Laboratories keep pipettes on the open bench, where the shafts pick up contamination between jobs. They need a bench carousel that stores six single-channel pipettes upright and disinfects their shafts with ultraviolet light. Handles are wiped by hand. A gloved user takes or returns any pipette with one hand. One press starts a cycle, which ends by itself, and the user must see that it is running.

It works from 100 to 240 V sockets at 5 to 40 °C, and is wiped with water or 70% ethanol. Drips from wet shafts must not reach the electrics. The ultraviolet source must be changeable with a screwdriver, without reaching into the chamber.

The maker assembles and tests laboratory equipment. It buys castings, machined, printed, moulded and sheet parts, glassware, electronics, cable and catalogue parts from regional suppliers.

| Item | Target or limit |
|---|---|
| Yearly volume | 3,000 |
| Footprint, without cord | within a 200 mm circle |
| Height | at most 380 mm |
| Mass, empty | at most 1.0 kg |
| Pipette (given) | 100 g; handle 22 to 32 mm across, up to 110 mm long; shaft up to 18 mm across and 130 mm long |
| Tip ejector (given) | arm up to 5 mm wide, up to 18 mm out from the pipette's axis |
| Seating or removing a pipette | at most 6 N |
| Turning, fully loaded | at most 150 N mm |
| Tilt without falling, any loading | 10° |
| Lift by the top | holds together at 15 N |
| Sideways push at the top, base held | 20 N |
| Cycle | at most 35 minutes |
| Stray ultraviolet, 300 mm away | within the daily limit of IEC 62471 |
| Works cost | at most €60 |

The designer's answer:

**What the loads come to**

Six pipettes add 0.6 kg to a stand of at most 1.0 kg, so the loaded weight is up to 16 N. The 15 N lift is the loaded weight of a stand of 0.93 kg, so I aim below that. It passes through every joint from the top to the base. The 20 N side push acts at the full height, so it bends the top and tries to peel each joint open. Seating, turning and tilt are everyday cases.

**Handles outside, shafts inside**

A hood over whole pipettes would seal the light in, but the user would have to open it first, and that takes the second hand. Only the shafts need light. So the handles stand above a lid with six openings, and the shafts hang in a chamber below. The price is light at the openings, which I return to in the check.

The handles pass through the lid, so it must turn with them. A fixed chamber wall would need a running gap round the lid, high up where light escapes. I let the wall turn with the lid and put the only running joint at the foot.

The source stands in the middle, at the same distance from all six shafts. If it turned too, its wires would need a slip ring. It stays on the base, and the carousel turns endlessly round it.

The seats lie on a radius of 48.5 mm. Neighbouring 32 mm handles then have 16.5 mm between them. A radius 15 mm larger gives fingers more room but uses up the whole 200 mm circle.

**The source and its supply**

Ultraviolet LEDs avoid mercury, but six shafts need a ring of them, which strains the €60 aim. I take a bought 3 W, 254 nm, ozone-free bulb with an E17 cap in a porcelain holder. A timer on the board puts it out after 28 minutes. A bought adapter feeds 24 V through a barrel jack, so no mains enters the stand.

The bulb is 20 mm across and the holder 25 mm. Both pass down through a 25.8 mm hole in the base's pedestal. To change the bulb, the user unplugs the stand, takes off the bottom plate (four screws), pulls the lamp's plug from the board, undoes two holder screws and draws the holder out from below.

The pedestal's top falls outward at 6°, and its hole lies about 7 mm above the retainer. Drips run away from the holder. They collect on the chamber floor and leave by three 4 mm drains.

**A mirror behind the shafts**

The bulb lights only the inner side of each shaft, so the wall must return light to the outer side. Metallising the moulded shell adds a coating step. A die-cut aluminised PET film, 0.15 mm thick, costs less. It lies on six ridges that the shell's flutes leave inside, and covers heights 8 to 140 mm of the 170 mm shell. Above it, a band of smoke-grey polycarbonate shows a faint glow while the bulb burns. Polycarbonate stops 254 nm.

**One seat for handles of 22 to 32 mm**

A plain hole would hold one handle size well and leave the others loose. Each seat is a funnel, 25.2 mm narrowing to 21 mm, which centres handles of 22 to 25 mm. Larger ones land on its rim between two jaws, 32 mm apart at the mouth and 28 mm at the foot. A 32 mm handle moves each jaw 2 mm; at an estimated 0.7 N a mm that is 1.4 N a side.

Under the funnel, a guide narrows to a 19 mm bore, 45 mm below the rim, and limits the shaft's lean. Slots 6.4 mm wide let light in and pass the ejector's arm.

**Turning without balls or a detent**

A ball ring would turn so freely that it needs a detent. A plain acetal bush has enough drag to hold its place. Even if the whole loaded weight of 14.3 N bore on its flange, at 40 mm radius and an assumed friction of 0.2, the torque is 14.3 × 0.2 × 40 = 114 N mm.

The shell's sleeve runs round the bush with 0.3 mm radial play. A 2 mm stainless retainer, held by six screws, sits 0.5 mm above the sleeve and stops lift-off. Its 80 mm disc also shades the drains from the bulb.

**A knob above the handles**

The seats are 199 mm above the bench, so 110 mm handles end at 309 mm. A 99 mm stem puts the knob at 316 to 330 mm, clear of them. At 20 N, the post's root sees 20 × 89.5 = 1,790 N mm on a section modulus of 243 mm³, or 7.4 MPa, about a sixth of the 45 MPa or so at which ASA yields.

Two flats key the knob to the stem. Three screws clamp stem, lid and clip carrier together. The lid's flutes fit the shell's and carry the torque, while four barbs hold the lid down.

**Weight low down**

The bottom plate is galvanised steel, 1.5 mm thick and about 230 g. Doubling its thickness would take the stand from 0.86 kg to 1.09 kg, over the limit. Laser cutting also saves a press tool.

**Processes at 3,000 a year**

Eight pieces are injection moulded, because the volume carries the tools and their funnels, ribs and bosses would be slow to machine. Base and shell are PC. Lid, carrier, stem and both knob halves are ASA, which stands light better than ABS. Moulding asks for even walls, draft and cored bosses. The shell's taper is its draft; two slides form its four catch windows, and one slide forms the base's jack hole.

The plate and retainer are laser cut and deburred. Film, overlay and knob label are die-cut. Bulb, holder, jack, membrane key, feet and screws are bought. All 20 thread-forming screws are 2.9 mm, in two lengths.

**Order of assembly**

1. Fit jack, key and overlay to the base, then the board.
2. Put bush and shell over the hub, screw down the retainer and tape in the mirror.
3. Separately, screw lid, stem and carrier together, then add the knob and its label. Snap this group onto the shell.
4. Screw the bulb into its holder, raise both from below, fix the holder with two screws and plug its leads into the board.
5. Close the bottom plate and stick on six feet.

**Check against the brief**

- Volume: met by the chosen processes.
- Footprint: met; the front panel reaches 85 mm from the axis, a 170 mm circle.
- Height: met, 330 mm.
- Mass: met, about 0.86 kg.
- Handles: met. A 32 mm handle comes within 48.5 − 16 = 32.5 mm of the axis. The lid's openings reach in to 31.5 mm, which leaves it 1 mm; if they ended 1 mm further out, it would touch their edge. Between them and the stem's rim, 31.5 − 29 = 2.5 mm of lid remains.
- Shafts: met at 16 to 18 mm. Missed for thinner, full-length ones: a 12 mm shaft can lean until its end touches the mirror. The guide needs sprung fingers that centre thin shafts and let 18 mm pass; their drag and shade are to be worked out.
- Ejector: met; 6.4 mm slot, and nearly 20 mm of room outward.
- Seating and removing: about 4 N and 1.3 N by estimate, before the drag of fingers and flaps; to be tested. A square-shouldered handle held off centre can land on a jaw or the lid's rim, and must be nudged in. At 22 mm across that takes about 5 mm; at 32 mm the slightest offset is enough, so the jaws' mouth needs a wider lead-in.
- Turning: met, at most 114 N mm at the assumed friction.
- Tilt: met. The feet's edge is 67 mm from the axis, and three pipettes on one side shift the centre of mass 8 mm. Even with that centre 250 mm up, it stands to 13°.
- Lift: to be tested. The lid's catch should let go at 100 to 150 N.
- Side push: the stem is safe; the catch and bearing are to be tested.
- Cycle: started by one key and set to 28 minutes; the timer's spread is to be tested. So is the disinfection the cycle achieves, above all at 5 °C, where a mercury bulb gives less light. At 40 °C, the warming of bulb and board by the stand's 4 W is still to be measured. The shaft's top 45 mm is largely shaded: the seat's wall hides 15 mm, bar the ejector's notch, and the guide covers over half the girth of the next 30 mm. Both must be opened to the light before release, or the buyer asked whether that length may be wiped instead.
- Supply: met by the bought 100 to 240 V adapter.
- One-handed use: to be tested, as nothing but friction and weight holds the carousel and stand still.
- Running sign: the glow is faint; to be tested in a bright room. If it can't be seen there, the panel needs an indicator light, which the model lacks.
- Source change: met by the layout.
- Drips: to be tested. They are led away from holder and board, but water from the drains runs down the outside of the base, where it could reach the power jack in the rear wall. A raised V-shaped rib on the base above the jack, 2 mm high and 30 mm wide, turns this water aside, past the 12 mm recess round the jack.
- Wiping: ethanol on stressed bosses and barbs is to be tested, as is ageing of the plastics under the bulb.
- Stray ultraviolet: missed when a place is empty, and to be tested when all six are full. The bulb can be seen through the guide's slot, from about 15° off the vertical. There is no interlock, so empty places need covers before use near people. As a pipette can be taken mid-cycle, these must be flaps above the slots that shut by themselves, over the seat and the ejector's bay; their drag counts towards the 6 N. Still to be checked are their room, as an 18 mm shaft leaves 1.5 mm all round in the seat's 21 mm end, and what they wipe onto a clean shaft.
- Cost: not costed; parts, tools and assembly must be priced against the €60 before release. The film mirror, laser-cut plate, single bulb and common screw diameter serve it.

One more weakness: a sideways push of only 8.4 × 67 / 323 = 1.7 N at the knob tips the empty stand if nobody holds it. It must be turned by a twist between finger and thumb, and the instructions must say so, as a fall can break the bulb. A warning doesn't settle this, since a hand at a pipette can push as hard: the stand still needs feet that hold it to the bench. A wider and heavier base within the brief's limits would raise the push to 3 N at most.

The model that follows has neither the guide's fingers nor the flaps yet, nor the jaws' wider lead-in, the feet that hold to the bench, or the opened seat and guide. All of these hold up its release, though the buyer may waive the last.

design.py (build123d, millimetres) builds the pieces and their assembly, and ends with product, the parts list, where each made piece names the folder of its shop programs. Its other words: bodies: what moves as one, the first standing still; joins: how the copies of a body hold; joints: a tree, each at 0 in the pose drawn; after: joints that move first; flexible: thin and springy; cables: drawn only; order: each copy with the way it comes from, and how far; show: about six seconds of the product at work; along: threaded on before the wire is fixed; flexes: a piece that bends as the hinge; limbs: a latch, tab or flap that bends as part of its piece; carries: the load of its use; yearly: how many are made in a year; spec: the ratings, loads, sizes and flows of such a product; turn: leaves its place by turning; harnesses: wires and cables with their ends, holds and runs, cut to length.

FILE: design.py
"""UV pipette carousel: six pipettes hang in a mirrored shell that turns round a fixed germicidal lamp.
The chamber has no door and the user doesn't open it. The lamp is changed from below, unplugged, behind the screwed bottom plate."""
from math import cos, radians, sin, tan

from build123d import *


places, wall, draft = 6, 2.4, 0.5
boss_d, clear_d, screw_d, screw_len, long_screw_len = 6.4, 3.2, 2.9, 9.5, 13
pc_pilot_d, asa_pilot_d = 2.6, 2.5

# Base: heights from the bench
base_r, base_z, base_rim_z, base_lean, base_crown_r, base_edge = 81.5, 2, 19.5, 4, 220, 3.5
panel_r, panel_nose_z, panel_slope, panel_flare, panel_edge, panel_blend = 85, 17.5, 20, 7, 3, 1.5
plateau_r, plateau_z, crown_top_r = 56, 31, 45
overlay_r, overlay_y, overlay_half, key_y = 79, -55, 42, -70
overlay_t, overlay_sink = 0.15, 0.3
key_d, key_l, key_t, key_travel, key_dome_d, tail_at, tail_slot = 13, 18, 0.8, 0.3, 8.4, 7.5, (7, 2.4)
hub_r, deck_z, deck_pilot, lead_in = 34, 52, 11, 0.6
pedestal_r, pedestal_z, pedestal_fall = 21.6, 60, 6
jack_z, jack_y, jack_d, jack_wall = 10.6, 80, 8, 2.4  # 5.5 x 2.1 barrel socket with M8 bush
brow_y, brow_z, brow_slope, brow_half, brow_sweep, brow_t = 62, 27.5, 19.5, 15, 12.7, 2.1  # rib above the jack, 2 high on the crown
feet, foot_d, foot_h, foot_r, plate_t, plate_gap = 6, 12, 3, 72, 1.5, 0.4
board_w, board_l, board_t, board_corner, board_y, board_top = 52, 38, 1.6, 3, -50, 14
plate_screws = [(x, y) for x in (-62, 62) for y in (-28, 28)]
board_screws = [(x, board_y + y) for x in (-21, 21) for y in (-14, 14)]

# Bearing and lamp
bush_t, bush_flange_r, bush_flange_t, bush_play, running_play, end_play = 1.6, 43, 2, 0.15, 0.3, 0.5
retainer_d, retainer_bore, retainer_t, retainer_screw_r = 80, 44, 2, 26.5
holder_d, holder_h, holder_play, ear_t, ear_x = 25, 28, 0.4, 3, 16.5
cap_d, cap_pitch, cap_depth, lamp_d, lamp_h = 16.6, 2.82, 16, 20, 63  # E17 cap, IEC 60061

# Shell, mirror and lid
shell_h, shell_top_r, shell_foot_r, shell_edge = 170, 83.5, 58, 8
flute_r, flute_blend, flute_top, flute_foot = 24, 12, 6.2, 0.5
tongue_h, tongue_play, tongue_root, drains, drain_d, drain_r = 5, 0.3, 12, 3, 4, 47
catch_w, catch_h, catch_angles, pry_w, pry_h, pry_angle = 8.5, 2.8, (60, 120, 240, 300), 6, 1, 113
barb, barb_arc, barb_lead, barb_land = 1, 5, 1.7, 0.3
film_high = 140
film_t, film_low, film_bend, film_gap = 0.15, 8, 53, 0.3
lid_h, lid_inset, lid_skirt, lid_lean, lid_edge, lid_crown_r = 14, 0.5, 1.6, 2, 6, 700
opening_at, opening_r, point_at, point_r = 49, 17.5, 64, 9
rib_t, rib_h = 1.6, 5.5

# Clip carrier: heights from the seats
carrier_r, carrier_h, carrier_t, carrier_draft, stem_screw_r = 19, 15.6, 2, 0.8, 11
jaw_at, jaw_r, jaw_h, jaw_mouth, jaw_foot, jaw_gaps = 48.5, 16.5, 9, 16, 14, (98, 72)
seat_rows = [(0, 0, 12.6, 0.9), (8, 1.1, 10.5, 1.8), (45, 1.7, 9.5, 1.8)]  # depth, shift inward, bore radius, wall
seat_h, slot_w, bay_at, bay_r, bay_t, bay_lead, bay_flare = 15, 6.4, 61, 7.5, 1.8, 1.2, 26
spoke_t, eye_r, arm_t, arm_angle, arm_r, jaw_swing = 2.4, 4, 1.6, 16, 39.5, 5

# Stem and knob
dome_r, dome_h, dome_arc, dome_flare, post_foot_r, post_top_r, neck_blend, stem_h = 29, 16.5, 31, 2.5, 7.1, 5.4, 3, 99
stem_t, spigot_d, spigot_flats, spigot_h, spigot_play = 2, 8, 6.4, 8.6, 0.1
knob_r, knob_half, knob_face_r, knob_arc, knob_t = 23.2, 7, 18, 8, 2
grips, grip_r, grip_depth, grip_lean, knob_label_d = 10, 6, 0.9, 19, 33
well_d, well_depth, label_t, label_sink = 7, 3.5, 0.4, 0.5

shell_z = plateau_z + bush_flange_t
lid_z = shell_z + shell_h
stem_z = lid_z + lid_h
carrier_z = stem_z - wall - carrier_h
knob_z = stem_z + stem_h + knob_half
plate_top = foot_h + plate_t
sleeve_bore = hub_r + bush_play + bush_t + running_play
sleeve_h = deck_z - shell_z - end_play
holder_z = deck_z - wall - ear_t
lamp_z = holder_z + holder_h - cap_depth
retainer_screws = [(retainer_screw_r * cos(radians(a)), retainer_screw_r * sin(radians(a))) for a in range(30, 360, 60)]
holder_screws = [(-ear_x, 0), (ear_x, 0)]
stem_screws = [(stem_screw_r * cos(radians(a)), stem_screw_r * sin(radians(a))) for a in (90, 210, 330)]
# Catches at four lobes, their sides along y, so that two slides form them
catches = [Pos(Vector(shell_top_r - 3, 0, shell_h).rotate(Axis.Z, a)) * Rot(0, 0, 90 * round(a / 90)) for a in catch_angles]
ON_FLOOR = (Align.CENTER, Align.CENTER, Align.MIN)
HANGING = (Align.CENTER, Align.CENTER, Align.MAX)
FLIP, UP, DOWN = Rot(180, 0, 0), (0, 0, 1), (0, 0, -1)


def slant(height, angle=draft):
    return height * tan(radians(angle))


def panel_z(y):
    return panel_nose_z + slant(y + panel_r, panel_slope)


panel = Plane((0, key_y, panel_z(key_y)), x_dir=(1, 0, 0), z_dir=(0, -sin(radians(panel_slope)), cos(radians(panel_slope))))
overlay_seat = panel.offset(-overlay_sink)
key_seat = overlay_seat.offset(-key_t)
tail = key_seat.from_local_coords((0, tail_at))
brow = Plane((0, brow_y, brow_z), x_dir=(1, 0, 0), z_dir=(0, sin(radians(brow_slope)), cos(radians(brow_slope))))


def pilot(depth, d):
    """A cored hole for a thread-forming screw, from its mouth downward."""
    with BuildPart() as pin:
        Cone(d / 2 - slant(depth), d / 2, depth, align=HANGING)
    return pin.part


def boss(height, d):
    """A cored screw boss, from its mouth upward into the wall that carries it."""
    with BuildPart() as tube:
        Cone(boss_d / 2, boss_d / 2 + slant(height), height, align=ON_FLOOR)
        add(FLIP * pilot(height, d), mode=Mode.SUBTRACT)
    return tube.part


def base_body(inset=0.0):
    """Disc, front panel, hub and the lamp's pedestal as one solid, every face but the underside moved in by inset."""
    with BuildPart() as pad:
        with BuildSketch(Plane.XY.offset(base_z)):
            side = plateau_r - inset
            tangent = (side * cos(radians(panel_flare)), -side * sin(radians(panel_flare)))
            nose = (tangent[0] - slant(panel_r, panel_flare), tangent[1] - panel_r)
            with BuildLine():
                Polyline((-tangent[0], tangent[1]), (-nose[0], nose[1]), nose, tangent)
                ThreePointArc(tangent, (0, side), (-tangent[0], tangent[1]))
            make_face()
            Circle(panel_r - inset, mode=Mode.INTERSECT)
            fillet(vertices().sort_by(Axis.Y)[:2], panel_edge + 2.5 - inset)
        extrude(amount=plateau_z, taper=base_lean)
        with BuildSketch(Plane.YZ):
            drop = inset / cos(radians(panel_slope))
            knee = (plateau_z - inset + drop - panel_nose_z) / tan(radians(panel_slope)) - panel_r
            Polygon((-90, 0), (90, 0), (90, plateau_z - inset), (knee, plateau_z - inset), (-90, panel_z(-90) - drop), align=None)
            fillet(vertices().filter_by_position(Axis.X, -80, 0), 35 - inset)
        extrude(amount=90, both=True, mode=Mode.INTERSECT)
        fillet([e for f in faces() if abs(f.normal_at().Z) < 0.2 for e in f.edges() if e.bounding_box().min.Z > base_z + 1], panel_edge - inset)
    with BuildPart() as body:
        with BuildSketch(Plane.XZ):
            rim = (base_r - inset - slant(base_rim_z - base_z, base_lean), base_rim_z - inset)
            top, deck = (crown_top_r, plateau_z - 1.5 - inset), (hub_r - inset - slant(deck_z - plateau_z), deck_z - inset)
            eave = (pedestal_r - inset - slant(pedestal_z - deck_z, 1), pedestal_z - inset)  # drips run off it, away from the lamp
            with BuildLine():
                Polyline(top, (hub_r - inset, top[1]), deck, (pedestal_r - inset, deck[1]), eave, (0, eave[1] + slant(eave[0], pedestal_fall)), (0, base_z), (base_r - inset, base_z), rim)
                RadiusArc(top, rim, base_crown_r)
            make_face()
            fillet(vertices().sort_by_distance((*rim, 0))[0], base_edge - inset)
            chamfer(vertices().sort_by_distance((*deck, 0))[0], lead_in)
        revolve()
        with Locations((0, key_y)):  # the panel takes the disc's place at the front
            Box(70, 30, 2 * plateau_z, mode=Mode.SUBTRACT)
        add(pad.part)
        fillet([edge for edge in edges(Select.NEW) if base_z < edge.center().Z < plateau_z - 1], panel_blend)
    return body.part


def overlay_outline(grow=0.0):
    """In the panel's plane, about the key."""
    stretch = 1 / cos(radians(panel_slope))
    with BuildSketch() as outline:
        with Locations((0, -key_y * stretch)):
            Ellipse(overlay_r + grow, overlay_r * stretch + grow)
        with Locations((0, (overlay_y - key_y) * stretch + grow)):
            Trapezoid(2 * (overlay_half + grow), 40, 90 - panel_flare, rotation=180, align=(Align.CENTER, Align.MIN), mode=Mode.INTERSECT)
        fillet(vertices(), 1 + grow)
    return outline.sketch


def key_outline(grow=0.0):
    """In the panel's plane, about the dome."""
    with BuildSketch() as outline, Locations((0, (key_l - key_d) / 2)):
        SlotOverall(key_l + 2 * grow, key_d + 2 * grow, rotation=90)
    return outline.sketch


def make_base():
    with BuildPart() as room:
        add(base_body(wall))
        with Locations(*[(x, y, plate_top) for x, y in plate_screws], *[(x, y, board_top) for x, y in board_screws]):
            add(boss(22, pc_pilot_d), mode=Mode.SUBTRACT)
        with BuildSketch(Plane.XY.offset(holder_z + ear_t)), PolarLocations(ear_x + boss_d / 2, 2):  # pads for the lamp holder's ears
            SlotCenterToCenter(boss_d, boss_d)
        extrude(amount=deck_pilot, taper=-draft, mode=Mode.SUBTRACT)
        with Locations([(x, y, deck_z) for x, y in retainer_screws]):
            Cone(boss_d / 2, boss_d / 2 + slant(deck_pilot), deck_pilot + 1.5, align=HANGING, mode=Mode.SUBTRACT)
        with Locations(Pos(0, jack_y - jack_wall + 0.08, plate_top + 0.2) * Rot(draft, 0, 0)):  # flat seat for the jack's nut
            Box(16, 6, 20, align=(Align.CENTER, Align.MIN, Align.MIN), mode=Mode.SUBTRACT)
    with BuildPart() as base:
        add(base_body())
        with BuildSketch(brow):  # turns water from the drains aside, above the jack
            Polygon((0, 0), (brow_half, brow_sweep), (brow_half, brow_sweep + brow_t), (0, brow_t), (-brow_half, brow_sweep + brow_t), (-brow_half, brow_sweep), align=None)
        extrude(amount=3.5, dir=DOWN)
        add(room.part, mode=Mode.SUBTRACT)
        with BuildSketch(overlay_seat):
            add(overlay_outline(0.3))
        extrude(amount=1, dir=(0, 0, 1), mode=Mode.SUBTRACT)
        with BuildSketch(key_seat):  # the key lies on solid wall and covers the slot for its tail
            add(key_outline(0.5))
        extrude(amount=2, dir=UP, mode=Mode.SUBTRACT)
        with BuildSketch(Plane.XY.offset(tail.Z)), Locations((0, tail.Y)):
            SlotOverall(*tail_slot)
        extrude(amount=wall, both=True, mode=Mode.SUBTRACT)
        with Locations([(x, y, deck_z) for x, y in retainer_screws]):
            add(pilot(deck_pilot, pc_pilot_d), mode=Mode.SUBTRACT)
        with Locations([Pos(x, y, holder_z + ear_t) * FLIP for x, y in holder_screws]):
            add(pilot(pedestal_z - deck_z, pc_pilot_d), mode=Mode.SUBTRACT)
        Hole(holder_d / 2 + holder_play)  # holder and bulb go in and out through it from below
        with Locations(Plane((0, jack_y + 2, jack_z), z_dir=(0, 1, 0))):
            CounterBoreHole(jack_d / 2 + 0.1, 6, 2, 6)
    return base.part


def make_plate():
    with BuildPart() as plate:
        with BuildSketch():
            Circle(base_r - wall - plate_gap - 0.2)
            with BuildSketch(mode=Mode.PRIVATE) as nose:
                Circle(panel_r - wall - plate_gap - 0.2)
                Rectangle(82, 90, align=(Align.CENTER, Align.MAX), mode=Mode.INTERSECT)
            add(nose.sketch)
            fillet(vertices().filter_by_position(Axis.Y, -80, -60), 1)
            with Locations(plate_screws):
                Circle(clear_d / 2 + 0.1, mode=Mode.SUBTRACT)
        extrude(amount=plate_t)
    return plate.part


def make_overlay():
    with BuildPart() as overlay:
        extrude(overlay_outline(), overlay_t)
    return overlay.part


def make_board():
    with BuildPart() as board:
        with BuildSketch():
            RectangleRounded(board_w, board_l, board_corner)
            with Locations([(x, y - board_y) for x, y in board_screws]):
                Circle(clear_d / 2, mode=Mode.SUBTRACT)
        extrude(amount=board_t)
    return board.part


def make_bush():
    bore, h = hub_r + bush_play, deck_z - plateau_z - running_play
    with BuildPart() as bush:
        with BuildSketch(Plane.XZ):
            Polygon((bore, 0), (bush_flange_r, 0), (bush_flange_r - 0.1, bush_flange_t), (bore + bush_t, bush_flange_t), (bore + bush_t - slant(h), h), (bore - slant(h), h), align=None)
            fillet(vertices().sort_by_distance((bore + bush_t, bush_flange_t, 0))[0], running_play)
            chamfer([vertices().sort_by_distance(corner)[0] for corner in ((bore, 0, 0), (bore + bush_t, h, 0))], lead_in)
        revolve()
    return bush.part


def make_retainer():
    with BuildPart() as retainer:
        Cylinder(retainer_d / 2, retainer_t, align=ON_FLOOR)
        Hole(retainer_bore / 2)
        with Locations(retainer_screws):
            Hole(clear_d / 2 + 0.1)
    return retainer.part


def shell_size(z):
    """Radius over the lobes, and depth of the flutes, z above the shell's foot."""
    return shell_foot_r + (shell_top_r - shell_foot_r) * z / shell_h, flute_foot + (flute_top - flute_foot) * z / shell_h


def fluted(height, inset, z):
    """The shell's outline at that height, moved in by inset and laid at z."""
    r, depth = shell_size(height)
    with BuildSketch() as outline:
        Circle(r - inset)
        with PolarLocations(r - depth + flute_r, places, start_angle=30):
            Circle(flute_r + inset, mode=Mode.SUBTRACT)
        fillet(vertices(), flute_blend - inset)
    return Pos(0, 0, z) * outline.sketch


def shell_body(inset=0.0, top=shell_h):
    with BuildPart() as body:
        loft([fluted(z, inset, z) for z in (inset, top)], ruled=True)
        fillet(edges().group_by(Axis.Z)[0], shell_edge - inset)
    return body.part


def window(length):
    """Through the shell's tongue along x, for one barb of the lid."""
    with BuildPart() as finger:
        Box(length, catch_w, catch_h, align=ON_FLOOR)
        fillet(edges().filter_by(Axis.X).group_by(Axis.Z)[-1], 0.8)
    return finger.part


def make_shell():
    knee, top, tongue_inset = shell_h - tongue_root, shell_h + tongue_h, lid_inset + lid_skirt + tongue_play
    with BuildPart() as shell:
        add(shell_body())
        loft([fluted(shell_h, tongue_inset + slant(h, lid_lean), shell_h + h) for h in (0, tongue_h)], ruled=True)  # tongue
        add(shell_body(wall, knee), mode=Mode.SUBTRACT)
        loft([fluted(knee, wall, knee), fluted(knee, wall - 0.2, top)], ruled=True, mode=Mode.SUBTRACT)
        Cone(sleeve_bore + wall, sleeve_bore + wall - slant(sleeve_h, 1), sleeve_h, align=ON_FLOOR)  # bearing sleeve
        fillet(edges(Select.NEW).filter_by_position(Axis.Z, wall - 0.1, wall + 0.1), wall / 2)
        Cone(sleeve_bore, sleeve_bore - slant(sleeve_h), sleeve_h, align=ON_FLOOR, mode=Mode.SUBTRACT)
        chamfer(edges(Select.LAST).group_by(Axis.Z)[0], lead_in)
        with PolarLocations(drain_r, drains, start_angle=90):  # drips drain over the base, in the retainer's shadow
            Hole(drain_d / 2)
        with Locations(catches):
            add(window(catch_w), mode=Mode.SUBTRACT)
    return shell.part


def film_r(z):
    """The mirror lies on the ridges that the flutes leave inside the shell."""
    r, depth = shell_size(z)
    return r - depth - wall - 0.03


def film_cone(inset):
    """Flat on each ridge, and curved into each lobe."""
    with BuildPart() as cone:
        for z in (0, shell_h):
            with BuildSketch(Plane.XY.offset(z)):
                RegularPolygon(film_r(z) - inset, places, major_radius=False)
        loft(ruled=True)
        fillet(edges().filter_by(Plane.XY, reverse=True), film_bend - inset)
    return cone.part


def make_reflector():
    with BuildPart() as reflector:
        add(film_cone(0))
        add(film_cone(film_t), mode=Mode.SUBTRACT)
        with Locations((0, 0, film_low)):
            Box(200, 200, film_high - film_low, align=ON_FLOOR, mode=Mode.INTERSECT)
        Box(film_gap, 100, shell_h, align=(Align.CENTER, Align.MIN, Align.MIN), mode=Mode.SUBTRACT)  # taped butt seam
    return reflector.part


def lid_body(side=0.0, top=0.0):
    """The lid as a solid, its skirt moved in by side and its crown down by top."""
    with BuildPart() as body:
        loft([fluted(shell_h, lid_inset + side + slant(z, lid_lean), z) for z in (0, 20)], ruled=True)
        with BuildSketch(Plane.XZ.rotated((0, 0, 180 / places))):
            flat, edge = (dome_r + 1, lid_h - top), (90, lid_h - 5.2 - top)
            with BuildLine():
                Polyline(flat, (0, flat[1]), (0, -1), (90, -1), edge)
                RadiusArc(flat, edge, lid_crown_r)
            make_face()
        revolve(mode=Mode.INTERSECT)
        fillet([edge for edge in edges() if all(1 < end.Z < lid_h - top - 1 for end in edge.vertices())], lid_edge - 1.6 * side)
    return body.part


def make_lid():
    with BuildPart() as room:
        add(lid_body(lid_skirt, wall))
        with BuildSketch(Plane.XY.offset(lid_h - wall)):  # ribs from a ring round the carrier to each flute
            Circle(carrier_r + running_play + wall)
            with PolarLocations(shell_top_r / 2, places, start_angle=30):
                Rectangle(shell_top_r, rib_t)
            fillet(vertices().filter_by(lambda v: Vector(v).length < dome_r), 2 * rib_t)
            Circle(carrier_r + running_play, mode=Mode.SUBTRACT)
        extrude(amount=rib_h, dir=DOWN, taper=draft, mode=Mode.SUBTRACT)
    with BuildPart() as catch:  # leads in at 30 degrees and holds at 45, so that it strips off the core
        with BuildSketch(Plane.XZ):
            skirt, crest = shell_top_r - lid_inset - lid_skirt, barb_lead + barb_land
            Polygon((skirt, 0), (skirt + barb, 0), (skirt + barb, crest + 2 * barb), (skirt - barb, crest), (skirt - barb, barb_lead), align=None)
        revolve(revolution_arc=barb_arc)
    with BuildPart() as lid:
        add(lid_body())
        add(room.part, mode=Mode.SUBTRACT)
        with Locations([Rot(0, 0, a - barb_arc / 2) for a in catch_angles]):
            add(catch.part)
        with PolarLocations(skirt, 1, start_angle=pry_angle):  # for the repairer's screwdriver
            Box(pry_w, pry_w, pry_h, align=ON_FLOOR, mode=Mode.SUBTRACT)
        with BuildSketch(mode=Mode.PRIVATE) as opening:
            lean = (opening_r - point_r) / (point_at - opening_at)
            a, b = [(x + r * lean, r * (1 - lean**2) ** 0.5) for x, r in ((opening_at, opening_r), (point_at, point_r))]
            with BuildLine():
                ThreePointArc(a, (opening_at - opening_r, 0), (a[0], -a[1]))
                ThreePointArc(b, (point_at + point_r, 0), (b[0], -b[1]))
                mirror(Line(a, b))
            make_face()
        with BuildSketch():
            with PolarLocations(0, places):
                add(opening.sketch)
            with Locations(stem_screws):
                Circle(clear_d / 2)
        extrude(amount=lid_h, mode=Mode.SUBTRACT)
        with Locations((0, 0, lid_h - wall)):  # room for the carrier's sprue scar
            Cylinder(3.5, 0.4, align=ON_FLOOR, mode=Mode.SUBTRACT)
        crown = faces().filter_by(lambda face: face.normal_at().Z > 0.9).sort_by(SortBy.AREA)[-1]
        fillet([edge for rim in crown.inner_wires() if rim.center().X ** 2 + rim.center().Y ** 2 > dome_r**2 for edge in rim.edges()], 0.8)
    return lid.part


def funnel(share=0.0):
    """The bore of a seat and of the guide under it, with that share of the wall. It slants inward, away from the mirror."""
    with BuildPart() as body:
        for depth, shift, r, t in seat_rows:
            with BuildSketch(Plane.XY.offset(-depth)), Locations((jaw_at - shift, 0)):
                Circle(r + share * t)
        loft(ruled=True)
    return body.part


def bay(grow=0.0):
    """Outward of a seat, for the tip ejector."""
    with BuildSketch() as outline, Locations(((jaw_at + bay_at) / 2, 0)):
        SlotCenterToCenter(bay_at - jaw_at, 2 * (bay_r + grow))
    return outline.sketch


def notch():
    """Leads the ejector through the seat's wall."""
    with BuildPart() as wedge:
        with BuildSketch(Plane.YZ.offset(jaw_at)):
            top = bay_r + bay_lead / 2
            Polygon((-slot_w / 2, -seat_h), (slot_w / 2, -seat_h), (top, 0), (-top, 0), align=None)
        extrude(amount=jaw_foot)
    return wedge.part


def slots():
    """Open the guide to the light on four sides."""
    depth, shift, _, _ = seat_rows[-1]
    with BuildPart() as cross:
        with BuildSketch(Plane.XY.offset(-seat_h)), Locations((jaw_at - shift, 0)):
            Rectangle(2 * jaw_r, slot_w)
            Rectangle(slot_w, 2 * jaw_r)
        extrude(amount=depth, dir=DOWN, taper=-draft)
    return cross.part


def make_carrier():
    """A handle of 22 to 25 centres itself in the funnel of a closed seat; one up to 32 lands on its rim, between two jaws on sprung arms."""
    with BuildPart() as jaws:
        with BuildSketch(Plane.XZ):
            Polygon((jaw_foot, 0), (jaw_r + slant(jaw_h), 0), (jaw_r, jaw_h), (jaw_mouth, jaw_h), align=None)
        revolve()
        with BuildSketch():
            for place, gap in zip(PolarLocations(1, 2), jaw_gaps):
                with Locations(place):
                    Polygon((0, 0), (20, -slant(20, gap / 2)), (20, slant(20, gap / 2)), align=None)
        extrude(amount=jaw_h, taper=-1, mode=Mode.SUBTRACT)
    with BuildPart() as holster:
        extrude(bay(bay_t), seat_h, dir=DOWN, taper=carrier_draft)
        extrude(Pos(0, 0, -seat_h) * bay(), seat_h, taper=carrier_draft, mode=Mode.SUBTRACT)
        add(funnel(1))
        extrude(bay(bay_lead), 3 * bay_lead, dir=DOWN, taper=bay_flare, mode=Mode.SUBTRACT)
        for cut in (notch(), slots()):
            add(cut, mode=Mode.SUBTRACT)
    with BuildPart() as carrier:
        with BuildSketch():
            Circle(carrier_r)
            with PolarLocations(arm_r / 2, places):
                Rectangle(arm_r, spoke_t)
            fillet(vertices().filter_by(lambda v: Vector(v).length < carrier_r + 1), carrier_t)
        extrude(amount=seat_h, dir=DOWN, taper=carrier_draft)
        with PolarLocations(0, places):
            add(holster.part)
            add(funnel(), mode=Mode.SUBTRACT)
        with BuildSketch():
            Circle(carrier_r)
            for side in (-1, 1):
                with PolarLocations(arm_r / 2, places, start_angle=side * arm_angle):
                    Rectangle(arm_r, arm_t)
            fillet(vertices().filter_by(lambda v: Vector(v).length < carrier_r + 1), carrier_t)
            with PolarLocations(jaw_at, places):
                Circle(jaw_mouth, mode=Mode.SUBTRACT)
        extrude(amount=jaw_h, taper=carrier_draft)
        Cone(carrier_r, carrier_r - slant(carrier_h, carrier_draft), carrier_h, align=ON_FLOOR)
        with BuildSketch(Plane.XY.offset(-seat_h)):  # the spokes run on through the hub
            Circle(carrier_r - carrier_t)
            with PolarLocations(carrier_r / 2, places):
                Rectangle(carrier_r, rib_t, mode=Mode.SUBTRACT)
            Circle(eye_r + rib_t, mode=Mode.SUBTRACT)
            fillet(vertices(), 0.8)
            Circle(eye_r)
        extrude(amount=seat_h + carrier_h - carrier_t, taper=carrier_draft, mode=Mode.SUBTRACT)
        with PolarLocations(jaw_at, places):
            add(jaws.part)
        with Locations(stem_screws):
            Hole(clear_d / 2)
    return carrier.part


def spigot(play=0.0):
    """Two flats key both halves of the knob to the stem."""
    with BuildSketch() as outline:
        Circle(spigot_d / 2 + play)
        Rectangle(2 * spigot_d, spigot_flats + 2 * play, mode=Mode.INTERSECT)
    return outline.sketch


def stem_body(inset=0.0):
    with BuildPart() as body:
        with BuildSketch(Plane.XZ):
            rim, neck = dome_r - 2 * inset, (post_foot_r - 1.4 * inset, dome_h - 1.4 * inset)
            with BuildLine():
                Polyline((rim, 0.5), (rim, 0), (0, 0), (0, stem_h - inset), (post_top_r - inset, stem_h - inset), neck)
                dome = RadiusArc(neck, (dome_r - dome_flare - 1.3 * inset, dome_flare - inset / 2), dome_arc - inset)
                TangentArc(dome @ 1, (rim, 0.5), tangent=dome % 1)
            make_face()
            fillet(vertices().sort_by_distance((*neck, 0))[0], neck_blend + inset)
        revolve()
    return body.part


def make_stem():
    with BuildPart() as room:
        add(stem_body(stem_t))
        with BuildSketch():  # gussets carry a side push from the post to the rim and the screws
            with PolarLocations(post_foot_r - stem_t, places, start_angle=30):
                Rectangle(dome_r, rib_t, align=(Align.MIN, Align.CENTER))
            with Locations(stem_screws):
                Circle(boss_d / 2 - 0.5, mode=Mode.SUBTRACT)
        extrude(amount=dome_h + 3, taper=-draft, mode=Mode.SUBTRACT)
        with Locations(stem_screws):
            add(boss(dome_h, asa_pilot_d), mode=Mode.SUBTRACT)
    with BuildPart() as stem:
        add(stem_body())
        add(room.part, mode=Mode.SUBTRACT)
        extrude(Pos(0, 0, stem_h) * spigot(), spigot_h, taper=draft)
        with Locations((0, 0, stem_h + spigot_h)):
            add(pilot(screw_len, asa_pilot_d), mode=Mode.SUBTRACT)
    return stem.part


def knob_body(inset=0.0):
    """Half of the knob as a solid, from the seam upward."""
    with BuildPart() as body:
        with BuildSketch(Plane.XZ):
            rim, face = (knob_r - 1.4 * inset, 0), (knob_face_r - 0.6 * inset, knob_half - inset)
            with BuildLine():
                Polyline(rim, (0, 0), (0, face[1]), face)
                RadiusArc(face, rim, knob_arc - inset)
            make_face()
        revolve()
    return body.part


def knob_half_shell():
    with BuildPart() as half:
        add(knob_body())
        add(knob_body(knob_t), mode=Mode.SUBTRACT)
        with PolarLocations(knob_r - grip_depth + grip_r, grips, start_angle=90):
            Cylinder(grip_r, 3 * knob_half, rotation=(0, -grip_lean, 0), mode=Mode.SUBTRACT)
        Cone(spigot_d / 2 + 1.6, spigot_d / 2 + 1.7, knob_half, align=ON_FLOOR)
    return half.part


def make_knob_base():
    with BuildPart() as knob:
        add(knob_half_shell())
        extrude(Pos(0, 0, knob_half) * spigot(spigot_play), -knob_half, taper=draft, mode=Mode.SUBTRACT)
    return knob.part


def make_knob_cap():
    with BuildPart() as knob:
        add(knob_half_shell())
        extrude(spigot(spigot_play - slant(knob_half)), spigot_h - knob_half, taper=draft, mode=Mode.SUBTRACT)
        with Locations((0, 0, knob_half)):
            Hole(knob_label_d / 2 + 0.2, label_sink)
            CounterBoreHole(clear_d / 2, well_d / 2, well_depth)
    return knob.part


def make_knob_label():
    with BuildPart() as label:
        Cylinder(knob_label_d / 2, label_t, align=ON_FLOOR)
    return label.part


# Bought parts
def make_screw(length):
    with BuildPart() as screw:
        with BuildSketch(Plane.XZ):
            Polygon((0, -length), (0.3, -length), (screw_d / 2, 2.3 - length), (screw_d / 2, 0), (2.75, 0), (2.75, 1.4), (1.8, 2.4), (0, 2.4), align=None)
        revolve()
    return screw.part


def make_foot():
    with BuildPart() as foot:
        Cone(foot_d / 2 - 1, foot_d / 2, foot_h, align=HANGING)
    return foot.part


def make_jack():
    with BuildPart() as jack:
        Cylinder(5, 2, align=ON_FLOOR)
        Cylinder(jack_d / 2, 8, align=HANGING)
        Cylinder(3.25, 13, align=HANGING)
        with Locations((0, 0, 2)):
            Hole(2.8, 9)
            Cylinder(1, 9, align=HANGING)
    return jack.part


def make_jack_nut():
    with BuildPart() as nut:
        with BuildSketch():
            RegularPolygon(5, 6, major_radius=False)
            Circle(jack_d / 2, mode=Mode.SUBTRACT)
        extrude(amount=2)
    return nut.part


def make_switch():
    with BuildPart() as switch:
        extrude(key_outline(), key_t)
        with Locations((0, 0, key_t)):
            Hole(key_dome_d / 2 + 0.1, 2 * key_travel)
    return switch.part


def make_dome():
    with BuildPart() as dome:
        Cone(key_dome_d / 2, key_dome_d / 2 - key_travel, key_travel, align=HANGING)
    return dome.part


def make_holder():
    with BuildPart() as holder:
        with BuildSketch():
            SlotCenterToCenter(2 * ear_x, 9)
            with Locations(holder_screws):
                Circle(clear_d / 2, mode=Mode.SUBTRACT)
        extrude(amount=ear_t)
        Cylinder(holder_d / 2, holder_h, align=ON_FLOOR)
        with Locations((0, 0, holder_h)):
            Hole(cap_d / 2, cap_depth)
    return holder.part


def make_lamp():
    with BuildPart() as lamp:
        with BuildSketch(Plane.XZ):
            Polygon((0, 0), (3, 0), (cap_d / 2, 4), (cap_d / 2, 20), (lamp_d / 2, 26), (lamp_d / 2, lamp_h), (0, lamp_h), align=None)
            fillet(vertices().group_by(Axis.Y)[-1].sort_by(Axis.X)[-1], 9)
        revolve()
    return lamp.part


if __name__ == "__main__":
    screw, long_screw, foot = make_screw(screw_len), make_screw(long_screw_len), make_foot()
    assembly = Compound(children=[
        Pos(0, 0, 0) * make_base(),  # Base-1
        Pos(0, 0, foot_h) * make_plate(),  # Bottom plate-1
        *[Pos(x, y, foot_h) * FLIP * screw for x, y in plate_screws],  # Plate screw
        *[Pos(0, 0, foot_h) * place * foot for place in PolarLocations(foot_r, feet)],  # Foot
        overlay_seat.location * make_overlay(),  # Overlay-1
        Pos(0, board_y, board_top - board_t) * make_board(),  # Board-1
        *[Pos(x, y, board_top - board_t) * FLIP * screw for x, y in board_screws],  # Board screw
        key_seat.location * make_switch(),  # Start switch-1
        overlay_seat.location * make_dome(),  # Start dome-1
        Pos(0, jack_y, jack_z) * Rot(-90, 0, 0) * make_jack(),  # Power jack-1
        Pos(0, jack_y - jack_wall, jack_z) * Rot(90, 0, 0) * make_jack_nut(),  # Jack nut-1
        Pos(0, 0, holder_z) * make_holder(),  # Lamp holder-1
        *[Pos(x, y, holder_z) * FLIP * screw for x, y in holder_screws],  # Holder screw
        Pos(0, 0, lamp_z) * make_lamp(),  # UV lamp-1
        Pos(0, 0, plateau_z) * make_bush(),  # Thrust bush-1
        Pos(0, 0, deck_z) * make_retainer(),  # Retainer-1
        *[Pos(x, y, deck_z + retainer_t) * screw for x, y in retainer_screws],  # Retainer screw
        Pos(0, 0, shell_z) * make_shell(),  # Shell-1
        Pos(0, 0, shell_z) * make_reflector(),  # Reflector-1
        Pos(0, 0, lid_z) * make_lid(),  # Lid-1
        Pos(0, 0, carrier_z) * make_carrier(),  # Clip carrier-1
        Pos(0, 0, stem_z) * make_stem(),  # Stem-1
        *[Pos(x, y, stem_z - wall - carrier_t) * FLIP * long_screw for x, y in stem_screws],  # Stem screw
        Pos(0, 0, knob_z) * FLIP * make_knob_base(),  # Knob base-1
        Pos(0, 0, knob_z) * make_knob_cap(),  # Knob cap-1
        Pos(0, 0, knob_z + knob_half - well_depth) * screw,  # Knob screw-1
        Pos(0, 0, knob_z + knob_half - label_sink) * make_knob_label(),  # Knob label-1
    ])


def copies(name, count):
    return [f"{name}-{i + 1}" for i in range(count)]


def put(names, way, travel):
    return {"put": [names] if isinstance(names, str) else names, "from": way, "travel": travel}


pale, violet = "#d6d6d3 plastic", "#4a2a8c plastic"
tapping, long_tapping = [{"bought": f"TAPPING {screw_d}x{length}"} for length in (screw_len, long_screw_len)]
arm_root = Vector(carrier_r + carrier_t, 0).rotate(Axis.Z, arm_angle)
membrane_key = "membrane switch, one key, metal dome 2.5 N, 0.3 mm, self-adhesive, with flat tail"

product = {
    "name": "UV pipette carousel, six places",
    "yearly": 3000,
    "pieces": {
        "Base": {"folder": "base", "material": "PC", "finish": pale},
        "Bottom plate": {"folder": "bottom_plate", "material": "galvanised steel DX51D", "finish": "zinc steel"},
        "Overlay": {"folder": "overlay", "material": "PET", "finish": violet, "flexible": True},
        "Board": {"folder": "board", "material": "FR4"},
        "Thrust bush": {"folder": "thrust_bush", "material": "acetal (POM)", "finish": "black plastic"},
        "Retainer": {"folder": "retainer", "material": "stainless steel 304", "finish": "stainless steel"},
        "Shell": {"folder": "shell", "material": "PC", "finish": "#666b73 plastic"},
        "Reflector": {"folder": "reflector", "material": "PET", "finish": "aluminium", "flexible": True},  # cut from film that is sold aluminised
        "Lid": {"folder": "lid", "material": "ASA", "finish": pale},
        "Clip carrier": {"folder": "clip_carrier", "material": "ASA", "finish": pale},
        "Stem": {"folder": "stem", "material": "ASA", "finish": pale},
        "Knob base": {"folder": "knob_base", "material": "ASA", "finish": pale},
        "Knob cap": {"folder": "knob_cap", "material": "ASA", "finish": pale},
        "Knob label": {"folder": "knob_label", "material": "PET", "finish": violet},
        **{f"{use} screw": tapping for use in ("Plate", "Board", "Holder", "Retainer", "Knob")},
        "Stem screw": long_tapping,
        "Foot": {"bought": f"FOOT {foot_d}x{foot_h}"},
        "Power jack": {"bought": "JACK 5.5x2.1"},
        "Jack nut": {"bought": "panel nut M8x1, 10 across flats", "material": "brass", "finish": "nickel", "grams": 0.6,
                     "threads": [{"male": False, "d": jack_d, "pitch": 1, "from": [0, 0, 0], "to": [0, 0, 2]}]},
        "Start switch": {"bought": membrane_key, "material": "PET", "finish": "white plastic", "grams": 0.3},
        "Start dome": {"bought": membrane_key, "finish": "stainless steel", "grams": 0.1},
        "Lamp holder": {"bought": "lamp holder E17, porcelain, with PTFE leads", "material": "porcelain", "finish": "white plastic", "grams": 25,
                        "threads": [{"male": False, "d": cap_d, "pitch": cap_pitch, "from": [0, 0, holder_h], "to": [0, 0, holder_h - cap_depth]}]},
        "UV lamp": {"bought": "germicidal bulb GTL3 E17 10.5 V 3 W, 254 nm, ozone-free", "material": "glass", "finish": "clear", "grams": 9,
                    "threads": [{"male": True, "d": cap_d, "pitch": cap_pitch, "from": [0, 0, 4], "to": [0, 0, 20]}]},
    },
    "bodies": {
        "base": ["Base-1"],
        "carousel": ["Shell-1", "Reflector-1", "Lid-1", "Clip carrier-1", "Stem-1", *copies("Stem screw", 3), "Knob base-1", "Knob cap-1", "Knob screw-1", "Knob label-1"],
        "key": ["Start dome-1", "Overlay-1"],  # only the film over the dome moves; the rest is stuck to the base
    },
    "joins": [
        ["Lid-1", "Shell-1", "snap"],
        ["Reflector-1", "Shell-1", "glue"],  # double-sided tape on the six ridges
        ["Start switch-1", "Base-1", "glue"], ["Overlay-1", "Base-1", "glue"], ["Overlay-1", "Start dome-1", "glue"],  # self-adhesive
        ["Knob label-1", "Knob cap-1", "glue"], *[[foot, "Bottom plate-1", "glue"] for foot in copies("Foot", feet)],  # self-adhesive
    ],
    "joints": [
        {"name": "turn", "type": "hinge", "on": "base", "moves": "carousel", "at": [0, 0, shell_z], "axis": UP},
        {"name": "start", "type": "slide", "on": "base", "moves": "key", "at": list(overlay_seat.origin), "axis": list(-panel.z_dir), "range": [0, key_travel], "flexes": "Overlay-1"},
    ],
    "limbs": [{"name": name, "of": "Clip carrier-1", "box": [[arm_root.X, min(0, side * (jaw_r + 1)), 0], [jaw_at + jaw_r, max(0, side * (jaw_r + 1)), jaw_h + 1]],
               "at": [arm_root.X, side * arm_root.Y, jaw_h / 2], "axis": [0, 0, side], "range": [0, jaw_swing]} for name, side in (("left jaw", 1), ("right jaw", -1))],
    "harnesses": [
        {"name": "Supply", "after": "Board screw-4",
         "ends": {"jack": {"on": "Power jack-1", "by": "solder", "at": [0, jack_y - 13, jack_z], "out": [0, -1, 0], "row": [1, 0, 0], "pitch": 3.5},
                  "board": {"board": "Board-1", "ref": "J1"}},
         "holds": {"dab": {"by": "glue", "on": "Base-1", "at": [-34, 22, plateau_z - wall - 1.6], "along": [0, -1, 0]}},
         "runs": [["jack", 65, "dab", 68, "board"]],
         "wires": [["VIN", "jack.1", "board.1", "AWG24 red", 0.2], ["GND", "jack.2", "board.2", "AWG24 black", 0.2]]},
        {"name": "Key tail", "after": "Board screw-4",
         "ends": {"key": {"on": "Start switch-1", "by": "lead", "at": list(tail), "out": DOWN, "row": [1, 0, 0], "pitch": 1},
                  "board": {"board": "Board-1", "ref": "J3"}},
         "runs": [["key", 54, [0, -56, board_top + 6], [0, -30, board_top + 9], [0, -25, board_top + 5], "board"]],
         "cables": [{"kind": "FFC 4-way 1.0 pitch", "from": "key", "to": "board",
                     "cores": [[net, pin, pin, "white", 0.001] for pin, net in zip("1234", ("KEY", "KEY", "GND", "GND"))]}]},
        {"name": "Lamp leads", "after": "Holder screw-2",
         "ends": {"holder": {"on": "Lamp holder-1", "by": "lead", "at": [0, 0, holder_z], "out": DOWN, "row": [1, 0, 0], "pitch": 3},
                  "board": {"board": "Board-1", "ref": "J2"}},
         "runs": [["holder", 90, [6, -4, plate_top + 4], "board"]],  # a drip loop under the plug
         "wires": [["+24V", "holder.1", "board.1", "AWG24 PTFE white", 0.3], ["LAMP", "holder.2", "board.2", "AWG24 PTFE blue", 0.3]]},
    ],
    "order": [
        {"put": ["Base-1"]},
        put("Power jack-1", [0, 1, 0], 20), put("Jack nut-1", [0, -1, 0], 14),
        put(["Start switch-1", "Start dome-1"], UP, 20), put("Overlay-1", UP, 20),
        put("Board-1", DOWN, 30), put(copies("Board screw", 4), DOWN, 25),
        put("Thrust bush-1", UP, 35), put("Shell-1", UP, 35), put("Retainer-1", UP, 170), put(copies("Retainer screw", 6), UP, 170), put("Reflector-1", UP, 175),
        {"group": "top", "steps": [
            {"put": ["Lid-1"]}, put("Stem-1", UP, 10), put("Clip carrier-1", DOWN, 20), put(copies("Stem screw", 3), DOWN, 40),
            put("Knob base-1", UP, 15), put("Knob cap-1", UP, 10), put("Knob screw-1", UP, 15), put("Knob label-1", UP, 5)]},
        put("@top", UP, 60),
        {"group": "lamp", "steps": [{"put": ["Lamp holder-1"]}, put("UV lamp-1", UP, 20)]},
        put("@lamp", DOWN, 125), put(copies("Holder screw", 2), DOWN, 60),
        put("Bottom plate-1", DOWN, 10), put(copies("Plate screw", 4), DOWN, 15), put(copies("Foot", feet), DOWN, 10),
    ],
    "show": [{"move": {"turn": 180}, "seconds": 2}, {"move": {"start": key_travel}, "seconds": 0.4}, {"move": {"start": 0}, "seconds": 0.3}, {"light": True, "seconds": 1.3}, {"move": {"turn": 360}, "seconds": 2}],
    "carries": [{"on": ["Clip carrier-1"], "newtons": 6}],  # six pipettes of 100 g
    "spec": {
        "size": [167, 167, 330], "grams": 860, "volts": 24, "watts": 4,  # from a bought 100 to 240 V adapter
        "mates": [["Lamp holder-1", "E17"], ["Power jack-1", "barrel 5.5x2.1"]], "wetted": [], "meets": ["water", "ethanol"], "range_c": [5, 40],
        "loads": [{"on": "Knob base-1", "newtons": 15, "way": UP}],  # lifted by the knob, loaded
        "acts": [
            {"act": "lift", "from": 0, "to": 50, "grip": "Base-1", "at": [base_r - 1, 0, base_rim_z - 5],
             "by": ["weight"], "curve": [[0, 0], [1, 8.5], [50, 8.5]], "source": "worked"},
            {"act": "plug in the adapter", "mate": "barrel plug 5.5x2.1", "from": 0, "to": 9, "grip": "Power jack-1", "at": [0, jack_y + 2, jack_z], "hold": "Base-1",
             "by": ["contact spring of the jack"], "curve": [[0, 0], [3, 2], [5, 10], [8.5, 7], [9, 15]], "source": "usual"},
            {"act": "turn the carousel by one place", "joint": "turn", "from": 0, "to": 360 / places, "grip": "Knob cap-1", "at": [knob_r, 0, knob_z + 1], "hold": "Base-1",
             "by": [["Shell-1", "Thrust bush-1"]], "curve": [[0, 0], [1, 40], [3, 32], [60, 32]], "source": "worked"},
            {"act": "seat a pipette", "mate": "pipette", "from": 0, "to": 140, "grip": "Clip carrier-1", "at": [jaw_at, 0, carrier_z + jaw_h], "hold": "Knob cap-1",
             "by": ["Clip carrier-1"], "curve": [[0, -1], [135, -1], [139.5, 0.4], [140, 4]], "source": "worked"},
            {"act": "key press", "joint": "start", "from": 0, "to": key_travel, "grip": "Overlay-1", "at": [0, key_y, panel_z(key_y)], "hold": "Base-1",
             "by": ["snap dome of the bought switch", "stretch of the overlay"], "curve": [[0, 0], [0.15, 2.7], [0.25, 1.8], [key_travel, 3.1]], "source": "worked"},
            {"act": "take a pipette out", "mate": "pipette", "from": 140, "to": 0, "grip": "Clip carrier-1", "at": [jaw_at, 0, carrier_z + jaw_h], "hold": "Knob cap-1",
             "by": ["Clip carrier-1"], "curve": [[140, 0], [139.5, 1.3], [135, 1], [0, 1]], "source": "worked"},
        ],
    },
}
